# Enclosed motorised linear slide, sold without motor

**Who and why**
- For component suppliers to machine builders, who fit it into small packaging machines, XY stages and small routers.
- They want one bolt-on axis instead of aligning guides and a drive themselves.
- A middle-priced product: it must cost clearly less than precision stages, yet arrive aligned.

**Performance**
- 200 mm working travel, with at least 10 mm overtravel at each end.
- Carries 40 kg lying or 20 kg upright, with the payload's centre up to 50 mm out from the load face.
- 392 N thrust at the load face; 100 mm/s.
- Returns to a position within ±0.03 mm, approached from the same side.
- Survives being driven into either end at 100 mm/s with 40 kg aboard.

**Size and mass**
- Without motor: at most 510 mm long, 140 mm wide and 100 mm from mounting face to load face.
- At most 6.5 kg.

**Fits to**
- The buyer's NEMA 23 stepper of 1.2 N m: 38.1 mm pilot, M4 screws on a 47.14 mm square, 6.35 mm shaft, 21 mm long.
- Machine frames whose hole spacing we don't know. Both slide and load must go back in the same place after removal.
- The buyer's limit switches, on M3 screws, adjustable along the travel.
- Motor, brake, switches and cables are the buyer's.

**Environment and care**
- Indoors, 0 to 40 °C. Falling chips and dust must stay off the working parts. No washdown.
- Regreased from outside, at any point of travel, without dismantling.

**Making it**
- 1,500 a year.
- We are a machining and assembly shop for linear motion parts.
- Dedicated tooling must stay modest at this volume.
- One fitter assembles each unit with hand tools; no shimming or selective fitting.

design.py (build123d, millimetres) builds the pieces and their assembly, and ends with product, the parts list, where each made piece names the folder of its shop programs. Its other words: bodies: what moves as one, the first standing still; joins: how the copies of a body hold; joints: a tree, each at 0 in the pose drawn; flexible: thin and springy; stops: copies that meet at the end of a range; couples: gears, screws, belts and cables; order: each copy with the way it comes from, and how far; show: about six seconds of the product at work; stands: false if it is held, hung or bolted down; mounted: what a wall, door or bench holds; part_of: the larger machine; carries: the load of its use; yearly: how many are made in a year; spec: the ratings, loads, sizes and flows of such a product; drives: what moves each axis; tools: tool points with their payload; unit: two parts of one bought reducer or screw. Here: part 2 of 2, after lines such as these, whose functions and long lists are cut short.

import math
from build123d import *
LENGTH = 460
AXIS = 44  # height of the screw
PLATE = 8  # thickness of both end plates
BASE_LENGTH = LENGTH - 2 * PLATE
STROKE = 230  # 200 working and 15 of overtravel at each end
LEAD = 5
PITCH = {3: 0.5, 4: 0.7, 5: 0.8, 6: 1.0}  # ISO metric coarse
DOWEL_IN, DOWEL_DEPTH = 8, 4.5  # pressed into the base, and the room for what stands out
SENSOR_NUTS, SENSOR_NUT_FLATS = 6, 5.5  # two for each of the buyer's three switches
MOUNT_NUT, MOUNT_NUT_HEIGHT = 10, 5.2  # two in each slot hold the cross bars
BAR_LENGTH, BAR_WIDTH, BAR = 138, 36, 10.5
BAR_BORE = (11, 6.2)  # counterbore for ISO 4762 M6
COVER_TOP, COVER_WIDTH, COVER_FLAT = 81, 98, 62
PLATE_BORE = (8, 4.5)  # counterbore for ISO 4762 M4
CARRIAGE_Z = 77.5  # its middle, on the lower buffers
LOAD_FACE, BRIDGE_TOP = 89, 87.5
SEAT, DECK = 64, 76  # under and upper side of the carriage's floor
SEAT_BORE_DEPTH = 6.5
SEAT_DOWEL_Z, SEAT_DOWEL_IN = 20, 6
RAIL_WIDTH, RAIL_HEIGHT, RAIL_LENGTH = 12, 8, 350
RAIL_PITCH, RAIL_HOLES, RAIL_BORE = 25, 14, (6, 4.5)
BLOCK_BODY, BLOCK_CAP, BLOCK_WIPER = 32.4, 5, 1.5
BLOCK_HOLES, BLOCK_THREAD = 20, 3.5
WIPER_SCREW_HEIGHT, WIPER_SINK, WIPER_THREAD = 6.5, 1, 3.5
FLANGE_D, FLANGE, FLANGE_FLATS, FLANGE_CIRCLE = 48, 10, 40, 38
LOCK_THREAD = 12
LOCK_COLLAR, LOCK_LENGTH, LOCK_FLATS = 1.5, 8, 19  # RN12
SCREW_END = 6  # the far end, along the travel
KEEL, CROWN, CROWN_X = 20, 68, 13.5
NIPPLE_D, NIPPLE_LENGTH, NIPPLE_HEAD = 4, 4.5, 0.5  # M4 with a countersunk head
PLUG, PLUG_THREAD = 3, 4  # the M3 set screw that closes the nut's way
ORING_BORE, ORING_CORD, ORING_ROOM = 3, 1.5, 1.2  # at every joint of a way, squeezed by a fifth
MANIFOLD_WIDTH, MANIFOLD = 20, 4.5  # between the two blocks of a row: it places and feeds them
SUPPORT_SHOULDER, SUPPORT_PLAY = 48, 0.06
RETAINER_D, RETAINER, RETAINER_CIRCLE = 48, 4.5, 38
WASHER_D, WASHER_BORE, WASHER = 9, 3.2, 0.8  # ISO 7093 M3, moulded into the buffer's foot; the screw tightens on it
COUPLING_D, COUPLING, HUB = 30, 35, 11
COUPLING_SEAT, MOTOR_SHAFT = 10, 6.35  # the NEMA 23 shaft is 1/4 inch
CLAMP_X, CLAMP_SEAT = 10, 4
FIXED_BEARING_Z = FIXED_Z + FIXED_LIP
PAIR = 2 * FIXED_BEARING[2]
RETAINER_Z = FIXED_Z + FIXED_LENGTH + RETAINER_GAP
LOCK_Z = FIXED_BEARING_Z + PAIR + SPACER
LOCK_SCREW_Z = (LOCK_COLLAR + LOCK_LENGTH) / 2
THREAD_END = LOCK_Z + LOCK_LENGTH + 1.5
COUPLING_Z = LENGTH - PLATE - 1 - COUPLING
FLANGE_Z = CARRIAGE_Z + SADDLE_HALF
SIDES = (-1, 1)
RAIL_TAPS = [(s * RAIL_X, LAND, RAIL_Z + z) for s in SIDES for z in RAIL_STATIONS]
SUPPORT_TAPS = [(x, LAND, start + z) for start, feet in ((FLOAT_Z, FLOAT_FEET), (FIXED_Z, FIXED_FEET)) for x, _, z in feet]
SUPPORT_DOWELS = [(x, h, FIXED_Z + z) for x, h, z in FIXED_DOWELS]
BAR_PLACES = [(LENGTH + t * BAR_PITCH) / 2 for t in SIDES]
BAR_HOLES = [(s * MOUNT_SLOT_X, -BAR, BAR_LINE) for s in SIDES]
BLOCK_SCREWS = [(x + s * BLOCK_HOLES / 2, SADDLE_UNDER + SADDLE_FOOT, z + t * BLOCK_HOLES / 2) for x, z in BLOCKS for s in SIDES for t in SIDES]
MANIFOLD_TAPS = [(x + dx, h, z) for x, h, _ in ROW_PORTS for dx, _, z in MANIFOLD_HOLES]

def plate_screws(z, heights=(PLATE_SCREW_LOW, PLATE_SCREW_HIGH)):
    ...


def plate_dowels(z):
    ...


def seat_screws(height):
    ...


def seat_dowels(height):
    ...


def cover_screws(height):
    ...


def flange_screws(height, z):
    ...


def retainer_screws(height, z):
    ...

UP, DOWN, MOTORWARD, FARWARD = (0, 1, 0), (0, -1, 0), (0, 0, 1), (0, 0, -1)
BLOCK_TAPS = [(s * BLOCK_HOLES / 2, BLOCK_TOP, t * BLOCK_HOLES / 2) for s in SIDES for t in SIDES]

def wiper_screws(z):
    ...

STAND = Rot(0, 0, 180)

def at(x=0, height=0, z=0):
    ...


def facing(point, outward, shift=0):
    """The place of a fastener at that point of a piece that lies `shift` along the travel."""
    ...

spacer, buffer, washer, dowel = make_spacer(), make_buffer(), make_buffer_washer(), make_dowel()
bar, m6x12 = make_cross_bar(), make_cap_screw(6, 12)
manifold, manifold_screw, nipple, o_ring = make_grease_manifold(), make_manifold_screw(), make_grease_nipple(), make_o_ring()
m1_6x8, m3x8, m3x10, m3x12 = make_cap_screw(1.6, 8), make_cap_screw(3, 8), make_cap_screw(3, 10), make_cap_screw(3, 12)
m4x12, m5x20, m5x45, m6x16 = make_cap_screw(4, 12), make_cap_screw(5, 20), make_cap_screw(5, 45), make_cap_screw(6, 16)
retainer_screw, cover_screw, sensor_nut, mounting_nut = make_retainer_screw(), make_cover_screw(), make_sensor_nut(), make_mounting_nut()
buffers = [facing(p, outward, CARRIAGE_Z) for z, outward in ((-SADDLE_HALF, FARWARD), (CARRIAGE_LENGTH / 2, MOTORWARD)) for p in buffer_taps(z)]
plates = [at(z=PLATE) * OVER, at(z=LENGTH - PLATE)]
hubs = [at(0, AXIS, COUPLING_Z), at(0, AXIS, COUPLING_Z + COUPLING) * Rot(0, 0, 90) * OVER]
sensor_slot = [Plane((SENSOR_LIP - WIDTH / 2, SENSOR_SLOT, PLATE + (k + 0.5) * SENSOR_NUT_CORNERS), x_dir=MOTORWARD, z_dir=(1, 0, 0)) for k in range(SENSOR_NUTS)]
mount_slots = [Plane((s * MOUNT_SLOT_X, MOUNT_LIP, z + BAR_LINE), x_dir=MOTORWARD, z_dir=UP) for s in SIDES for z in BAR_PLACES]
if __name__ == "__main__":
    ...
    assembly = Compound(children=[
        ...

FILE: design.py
        *[place * Plane((CLAMP_X, CLAMP_SEAT, HUB / 2), z_dir=UP).location * m4x12 for place in hubs],  # Clamp screw
        *[facing((x, h + RAIL_HEIGHT - RAIL_BORE[1], z), UP) * m3x10 for x, h, z in RAIL_TAPS],  # Rail screw
        *[facing(p, UP, CARRIAGE_Z) * m3x12 for p in BLOCK_SCREWS],  # Block screw
        *[facing(p, MOTORWARD, FLANGE_Z) * m5x20 for p in flange_screws(AXIS, FLANGE)],  # Flange screw
        *[facing(p, UP, CARRIAGE_Z) * m6x16 for p in seat_screws(DECK - SEAT_BORE_DEPTH)],  # Carriage screw
        *[facing((x, SUPPORT_SHOULDER, z), UP) * m5x45 for x, _, z in SUPPORT_TAPS],  # Support screw
        *[facing(p, MOTORWARD, RETAINER_Z) * retainer_screw for p in retainer_screws(AXIS, RETAINER)],  # Retainer screw
        *[place * Pos(0, 0, WASHER) * m3x8 for place in buffers],  # Buffer screw
        *[facing((x, h - MANIFOLD, z), DOWN, CARRIAGE_Z) * manifold_screw for x, h, z in MANIFOLD_TAPS],  # Manifold screw
        *[place * Pos(p) * m4x12 for place in plates for p in plate_screws(PLATE - PLATE_BORE[1])],  # Plate screw
        *[place * Pos(p) * dowel for place in plates for p in plate_dowels(-DOWEL_IN)],  # Plate dowel
        *[facing((x, h - DOWEL_IN, z), UP) * dowel for x, h, z in SUPPORT_DOWELS],  # Support dowel
        *[facing(p, UP, CARRIAGE_Z) * dowel for p in seat_dowels(CROWN - SEAT_DOWEL_IN)],  # Carriage dowel
        *[facing(p, UP) * cover_screw for p in cover_screws(COVER_TOP)],  # Cover screw
        *[STAND * place.location * sensor_nut for place in sensor_slot],  # Sensor nut
        *[STAND * place.location * mounting_nut for place in mount_slots],  # Mounting nut
        *[at(z=z) * bar for z in BAR_PLACES],  # Cross bar
        *[facing((x, h + BAR_BORE[1], dz), DOWN, z) * m6x12 for z in BAR_PLACES for x, h, dz in BAR_HOLES],  # Bar screw
    ])


def copies(piece, first, last=None):
    """copies("Pin", 3): Pin-1 to Pin-3. copies("Pin", 3, 4): Pin-3 and Pin-4."""
    return [f"{piece}-{k}" for k in (range(first, last + 1) if last else range(1, first + 1))]


def put(names, side=None, travel=0):
    step = {"put": [names] if isinstance(names, str) else names}
    return {**step, "from": side, "travel": travel} if side else step


def thread(male, d, pitch, start, end):
    return {"male": male, "d": d, "pitch": pitch, "from": list(start), "to": list(end)}


def guide_block(k):
    return [f"Guide block-{k}", *copies("Block cap", 2 * k - 1, 2 * k), *copies("Block wiper", 2 * k - 1, 2 * k), *copies("Wiper screw", 4 * k - 3, 4 * k)]


FRONT, BACK, LEFT, RIGHT, TOP, BOTTOM = [0, -1, 0], [0, 1, 0], [-1, 0, 0], [1, 0, 0], [0, 0, 1], [0, 0, -1]
BUFFER_SIDES = [(1, BOTTOM), (2, BOTTOM), (3, TOP), (4, TOP)]
SCREW_SET = f"ball screw SFU1605 C7, {COUPLING_Z + HUB - SCREW_END} long, ends machined to drawing, with flanged nut, grease hole in the flange's seat"
BLOCK_UNIT = "linear guide block MGN12H"
# The set is ground to its preload, which it reaches when retainer and lock nut have clamped the rings face on face.
PAIR_UNIT = "angular contact ball bearing 7001A 2RS P5, 12 x 28 x 8, one of a matched DF set with light preload"
COUPLING_UNIT = f"jaw coupling 30 x 35, clamp hubs, bores {COUPLING_SEAT} and {MOTOR_SHAFT}, 7 N m"
CLAMP_THREAD = [thread(False, 4, PITCH[4], (CLAMP_X, -0.6, HUB / 2), (CLAMP_X, -10, HUB / 2))]

# The module is sold bare. Motor, brake, switches and their cables belong to the buyer's machine, so it has no drives and no wiring.
# The screw runs back under load: upright, the motor needs a power-off brake. The buffers are for an overrun, not for a fall.
product = {
    "name": "Enclosed ball screw linear module 120, screw 1605 (bare axis, sold without motor)",
    "yearly": 1500,
    "part_of": "XY stage, small router or packaging machine",
    "stands": False,
    "mounted": copies("Cross bar", 2),  # the machine's screws hold the bars, which carry the base; its pins place the base
    "pieces": {
        "Base": {"folder": "base", "material": "aluminium 6063-T6", "finish": "#dadbde anodised"},
        "Cover": {"folder": "cover", "material": "aluminium 6063-T6", "finish": "#dadbde anodised"},
        "End plate": {"folder": "end_plate", "material": "aluminium 6061-T6", "finish": "#dadbde anodised"},
        # Laser-marked beside the motor: "Upright: before loosening motor or coupling, run the carriage down onto its buffers or prop the load."
        "Motor plate": {"folder": "motor_plate", "material": "aluminium 6061-T6", "finish": "#dadbde anodised"},
        "Carriage": {"folder": "carriage", "material": "aluminium 6063-T6", "finish": "#828488 anodised"},
        "Saddle": {"folder": "saddle", "material": "aluminium 6061-T6", "finish": "aluminium"},
        "Fixed support": {"folder": "fixed_support", "material": "aluminium 6061-T6", "finish": "aluminium"},
        "Floating support": {"folder": "floating_support", "material": "aluminium 6061-T6", "finish": "aluminium"},
        "Bearing retainer": {"folder": "bearing_retainer", "material": "free-cutting steel 11SMnPb30", "finish": "blackened steel"},
        "Spacer": {"folder": "spacer", "material": "free-cutting steel 11SMnPb30", "finish": "blackened steel"},
        "Buffer": {"folder": "buffer", "material": "TPU", "finish": "black plastic"},
        "Grease manifold": {"folder": "grease_manifold", "material": "aluminium 6061-T6", "finish": "aluminium"},
        "Cross bar": {"folder": "cross_bar", "material": "aluminium 6061-T6", "finish": "#dadbde anodised"},
        "Buffer washer": {"bought": "large washer ISO 7093 M3, 9 x 3.2 x 0.8", "material": "steel", "finish": "zinc steel", "grams": 0.35},
        "Rail": {"bought": "linear guide rail MGN12, 350 long", "material": "bearing steel 100Cr6", "finish": "steel", "grams": 228},
        "Guide block": {"bought": BLOCK_UNIT, "material": "bearing steel 100Cr6", "finish": "steel", "grams": 50,
                        "threads": [thread(False, 3, PITCH[3], (x, h, z), (x, h - BLOCK_THREAD, z)) for x, h, z in BLOCK_TAPS]
                        + [thread(False, 1.6, 0.35, (x, h, t * z), (x, h, t * (z - WIPER_THREAD))) for x, h, z in wiper_screws(BLOCK_BODY / 2) for t in SIDES]},
        "Block cap": {"bought": BLOCK_UNIT, "material": "acetal (POM)", "finish": "green plastic", "grams": 1.5},
        "Block wiper": {"bought": BLOCK_UNIT, "material": "rubber NBR", "finish": "red rubber", "grams": 0.5},
        "Wiper screw": {"bought": BLOCK_UNIT, "material": "steel", "finish": "blackened steel", "grams": 0.2, "threads": [thread(True, 1.6, 0.35, (0, 0, 0), (0, 0, -8))]},
        "Ball screw": {"bought": SCREW_SET, "material": "hardened shaft steel", "finish": "steel", "grams": 540,
                       "threads": [thread(True, LOCK_THREAD, 1, (0, 0, THREAD_END), (0, 0, LOCK_Z - 1))]},
        "Ball nut": {"bought": SCREW_SET, "material": "case-hardening steel 16MnCr5", "finish": "steel", "grams": 190},
        "Grease nipple": {"bought": "flush funnel-type grease nipple M4, slotted, for a DIN 3405 pointed nozzle", "material": "steel", "finish": "zinc steel", "grams": 0.4,
                          "threads": [thread(True, NIPPLE_D, PITCH[NIPPLE_D], (0, 0, -NIPPLE_HEAD), (0, 0, -NIPPLE_LENGTH))]},
        "O-ring": {"bought": f"ORING {ORING_BORE}x{ORING_CORD}", "material": "rubber NBR"},
        "Grease plug": {"bought": f"ISO4026 M3x{PLUG}"},  # set with thread sealant
        "Fixed bearing inner ring": {"bought": PAIR_UNIT, "material": "bearing steel 100Cr6", "finish": "steel", "grams": 10},
        "Fixed bearing outer ring": {"bought": PAIR_UNIT, "material": "bearing steel 100Cr6", "finish": "steel", "grams": 11},
        "Floating bearing inner ring": {"bought": "BEARING 6000"},
        "Floating bearing outer ring": {"bought": "BEARING 6000"},
        "Circlip": {"bought": "circlip DIN 471 10 x 1", "material": "spring steel", "finish": "blackened steel", "grams": 0.4, "flexible": True},
        "Lock nut": {"bought": "bearing lock nut RN12, M12 x 1", "material": "steel C45", "finish": "blackened steel", "grams": 12,
                     "threads": [thread(False, LOCK_THREAD, 1, (0, 0, 0), (0, 0, LOCK_LENGTH)),
                                 thread(False, 4, PITCH[4], (0, LOCK_FLATS / 2, LOCK_SCREW_Z), (0, LOCK_THREAD / 2, LOCK_SCREW_Z))]},
        "Set screw": {"bought": "ISO4026 M4x4"},  # it bears on the thread through a brass pad that comes with the lock nut
        "Screw hub": {"bought": COUPLING_UNIT, "material": "aluminium 7075-T6", "finish": "aluminium", "grams": 21, "threads": CLAMP_THREAD},
        "Motor hub": {"bought": COUPLING_UNIT, "material": "aluminium 7075-T6", "finish": "aluminium", "grams": 22, "threads": CLAMP_THREAD},
        "Coupling spider": {"bought": COUPLING_UNIT, "material": "TPU", "finish": "red plastic", "grams": 5},
        # Every screw inside the body goes in with medium threadlocker, the coupling's two excepted.
        "Clamp screw": {"bought": "ISO4762 M4x12"},
        "Rail screw": {"bought": "ISO4762 M3x10"},
        "Block screw": {"bought": "ISO4762 M3x12"},
        "Flange screw": {"bought": "ISO4762 M5x20"},
        "Carriage screw": {"bought": "ISO4762 M6x16"},
        "Support screw": {"bought": "ISO4762 M5x45"},
        "Retainer screw": {"bought": "ISO7380 M4x12"},
        "Buffer screw": {"bought": "ISO4762 M3x8"},
        "Manifold screw": {"bought": "ISO10642 M3x10"},
        "Plate screw": {"bought": "ISO4762 M4x12", "finish": "stainless steel"},
        "Plate dowel": {"bought": "ISO2338 4x12"},
        "Support dowel": {"bought": "ISO2338 4x12"},
        "Carriage dowel": {"bought": "ISO2338 4x12"},
        "Cover screw": {"bought": "ISO7045 M4x8", "finish": "stainless steel"},
        "Sensor nut": {"bought": "ISO4032 M3"},
        # Four more of these nuts, for the machine's screws, are packed loose with the module.
        "Mounting nut": {"bought": "square nut DIN 557 M6", "material": "steel", "finish": "zinc steel", "grams": 3,
                         "threads": [thread(False, 6, PITCH[6], (0, 0, 0), (0, 0, MOUNT_NUT_HEIGHT))]},
        "Bar screw": {"bought": "ISO4762 M6x12"},
    },
    "bodies": {
        "frame": ["Base-1"],
        "spindle": ["Ball screw-1", *copies("Fixed bearing inner ring", 2), "Floating bearing inner ring-1", *copies("Spacer", 2), "Circlip-1",
                    "Lock nut-1", "Set screw-1", "Screw hub-1", "Motor hub-1", "Coupling spider-1", *copies("Clamp screw", 2)],
        "carriage": ["Carriage-1", "Saddle-1", "Ball nut-1", *[name for k in range(1, 5) for name in guide_block(k)],
                     *copies("Block screw", 16), *copies("Flange screw", 6), *copies("Carriage screw", 4), *copies("Carriage dowel", 2),
                     *copies("Buffer", 4), *copies("Buffer washer", 4), *copies("Buffer screw", 4),
                     *copies("Grease nipple", 3), *copies("O-ring", 6), "Grease plug-1", *copies("Grease manifold", 2), *copies("Manifold screw", 4)],
    },
    "joins": [
        *[[name, "Base-1", "press"] for name in copies("Plate dowel", 4) + copies("Support dowel", 2)],
        *[[name, "Saddle-1", "press"] for name in copies("Carriage dowel", 2)],
        *[[f"Buffer-{k}", f"Buffer washer-{k}", "overmould"] for k in range(1, 5)],
        ["Floating bearing inner ring-1", "Ball screw-1", "press"],
        ["Screw hub-1", "Ball screw-1", "clamp"],
        # The nuts for switches are captive in their slot, and lie in a stack on the end plate until they are used.
        *[[upper, lower, "rests"] for stack in [copies("Sensor nut", SENSOR_NUTS)]
          for lower, upper in zip(["End plate-1", *stack], stack)],
    ],
    "joints": [
        {"name": "screw", "type": "hinge", "on": "frame", "moves": "spindle", "at": [0, -AXIS, FIXED_BEARING_Z + PAIR / 2], "axis": BOTTOM},
        {"name": "travel", "type": "slide", "on": "frame", "moves": "carriage", "at": [0, -AXIS, CARRIAGE_Z], "axis": TOP, "range": [0, STROKE]},
    ],
    # The screw drives the carriage, 5 mm a turn; the pair is stated from the slide, which has the range and the stops
    "couples": [{"follows": "screw", "drive": "travel", "ratio": 360 / LEAD, "between": ["Ball screw-1", "Ball nut-1"], "unit": True}],
    "drives": [],
    # Both buffers of an end meet their support together; one of each pair is named
    "stops": [
        {"joint": "travel", "at": 0, "between": ["Buffer-1", "Floating support-1"]},
        {"joint": "travel", "at": STROKE, "between": ["Buffer-3", "Fixed support-1"]},
    ],
    "tools": [{"on": "Carriage-1", "at": [0, -LOAD_FACE, CARRIAGE_Z], "payload_kg": 20}],  # upright
    "carries": [{"on": ["Carriage-1"], "newtons": 392, "way": [0, 1, 0]}],  # 40 kg, lying
    "order": [
        put("Base-1"),
        put(copies("Plate dowel", 2), BOTTOM, 15),
        put(copies("Plate dowel", 3, 4), TOP, 15),
        put(copies("Support dowel", 2), FRONT, 50),
        put(copies("Rail", 2), FRONT, 50),
        put(copies("Rail screw", 28), FRONT, 50),
        *[put(guide_block(k), BOTTOM, 3 * CARRIAGE_Z) for k in (2, 4, 1, 3)],
        {"group": "fixed end", "steps": [
            put("Fixed support-1"),
            put(["Fixed bearing inner ring-1", "Fixed bearing outer ring-1"], TOP, 25),  # high shoulder down, on the lip
            put(["Fixed bearing inner ring-2", "Fixed bearing outer ring-2"], TOP, 20),  # high shoulder up: the set's marks form one V
            put("Bearing retainer-1", TOP, 15),
            put(copies("Retainer screw", 4), TOP, 20)]},
        # Each buffer comes from its mould with the washer in it.
        *[{"group": f"buffer {k}", "steps": [put(f"Buffer washer-{k}"), put(f"Buffer-{k}", side, 5)]} for k, side in BUFFER_SIDES],
        {"group": "saddle", "steps": [
            put("Saddle-1"),
            put(copies("Carriage dowel", 2), FRONT, 15),
            put("Grease plug-1", LEFT, 15),
            put(copies("O-ring", 2), BACK, 10),
            put(copies("Grease manifold", 2), BACK, 15),
            put(copies("Manifold screw", 4), BACK, 20),
            *[put(f"@buffer {k}", side, 25) for k, side in BUFFER_SIDES],
            put(copies("Buffer screw", 2), BOTTOM, 25),
            put(copies("Buffer screw", 3, 4), TOP, 25),
            put("O-ring-3", TOP, 15)]},
        {"group": "spindle", "steps": [
            put(["Ball screw-1", "Ball nut-1"]),
            put("@saddle", BOTTOM, 150),
            put("Spacer-1", TOP, 60),
            put("@fixed end", TOP, 70),
            put("Spacer-2", TOP, 40),
            put("Lock nut-1", TOP, 30),
            put("Set screw-1", FRONT, 20),
            put(["Floating bearing inner ring-1", "Floating bearing outer ring-1"], BOTTOM, 15),
            put("Circlip-1", BOTTOM, 10)]},
        # Straight down through the shelves' notches: the fixed support onto its dowels, the saddle onto its blocks.
        put("@spindle", FRONT, 70),
        # Each block is pushed against its manifold, and the keel against the left row; the right row follows its rail.
        put(copies("Block screw", 16), FRONT, 50),
        put("Floating support-1", BOTTOM, 25),
        put("End plate-1", BOTTOM, 15),
        put(copies("Plate screw", 4), BOTTOM, 20),
        put(copies("Support screw", 6), FRONT, 70),
        # The nut now lies on the screw's axis; a straight driver tightens its flange through the key holes of the fixed end.
        {"put": ["Flange screw-5"], "path": [[0, 0, 25], [14, 0, 0], [0, -60, 0]]},  # the one behind the screw
        {"put": [*copies("Flange screw", 4), "Flange screw-6"], "path": [[0, 0, 25], [0, -60, 0]]},
        put(copies("O-ring", 4, 6), FRONT, 25),
        put("Carriage-1", FRONT, 30),
        put(copies("Carriage screw", 4), FRONT, 40),
        put("Grease nipple-1", RIGHT, 15),
        put(copies("Grease nipple", 2, 3), LEFT, 15),
        {"group": "coupling", "steps": [
            put(["Screw hub-1", "Coupling spider-1", "Motor hub-1"]),
            put("Clamp screw-2", RIGHT, 25)]},
        put("@coupling", TOP, 40),
        put("Clamp screw-1", FRONT, 30),
        *[put(name, TOP, BASE_LENGTH) for name in copies("Sensor nut", SENSOR_NUTS) + copies("Mounting nut", 4)],
        put("Motor plate-1", TOP, 15),
        put(copies("Plate screw", 5, 8), TOP, 20),
        put("Cover-1", TOP, LENGTH + 5),
        put(copies("Cover screw", 2), FRONT, 20),
        put(copies("Cross bar", 2), BACK, 20),
        put(copies("Bar screw", 4), BACK, 30),
    ],
    "show": [
        {"move": {"travel": STROKE / 2}, "seconds": 1.7},
        {"move": {"travel": STROKE}, "seconds": 1.7},
        {"move": {"travel": 0}, "seconds": 2.6},
    ],
    "spec": {
        "size": [BAR_LENGTH, LOAD_FACE + BAR, LENGTH],
        "grams": 5540,
        "mates": [["Motor plate-1", "NEMA 23"]],
        # The 1.2 N m are those of the buyer's NEMA 23 motor, which is not among the pieces
        "work": [{"drive": "screw", "by": "motor", "out": "travel", "travel": STROKE, "newtons": 392, "rated": 1200}],
        "loads": [{"on": "Carriage-1", "newtons": 196, "way": BOTTOM}],
    },
}
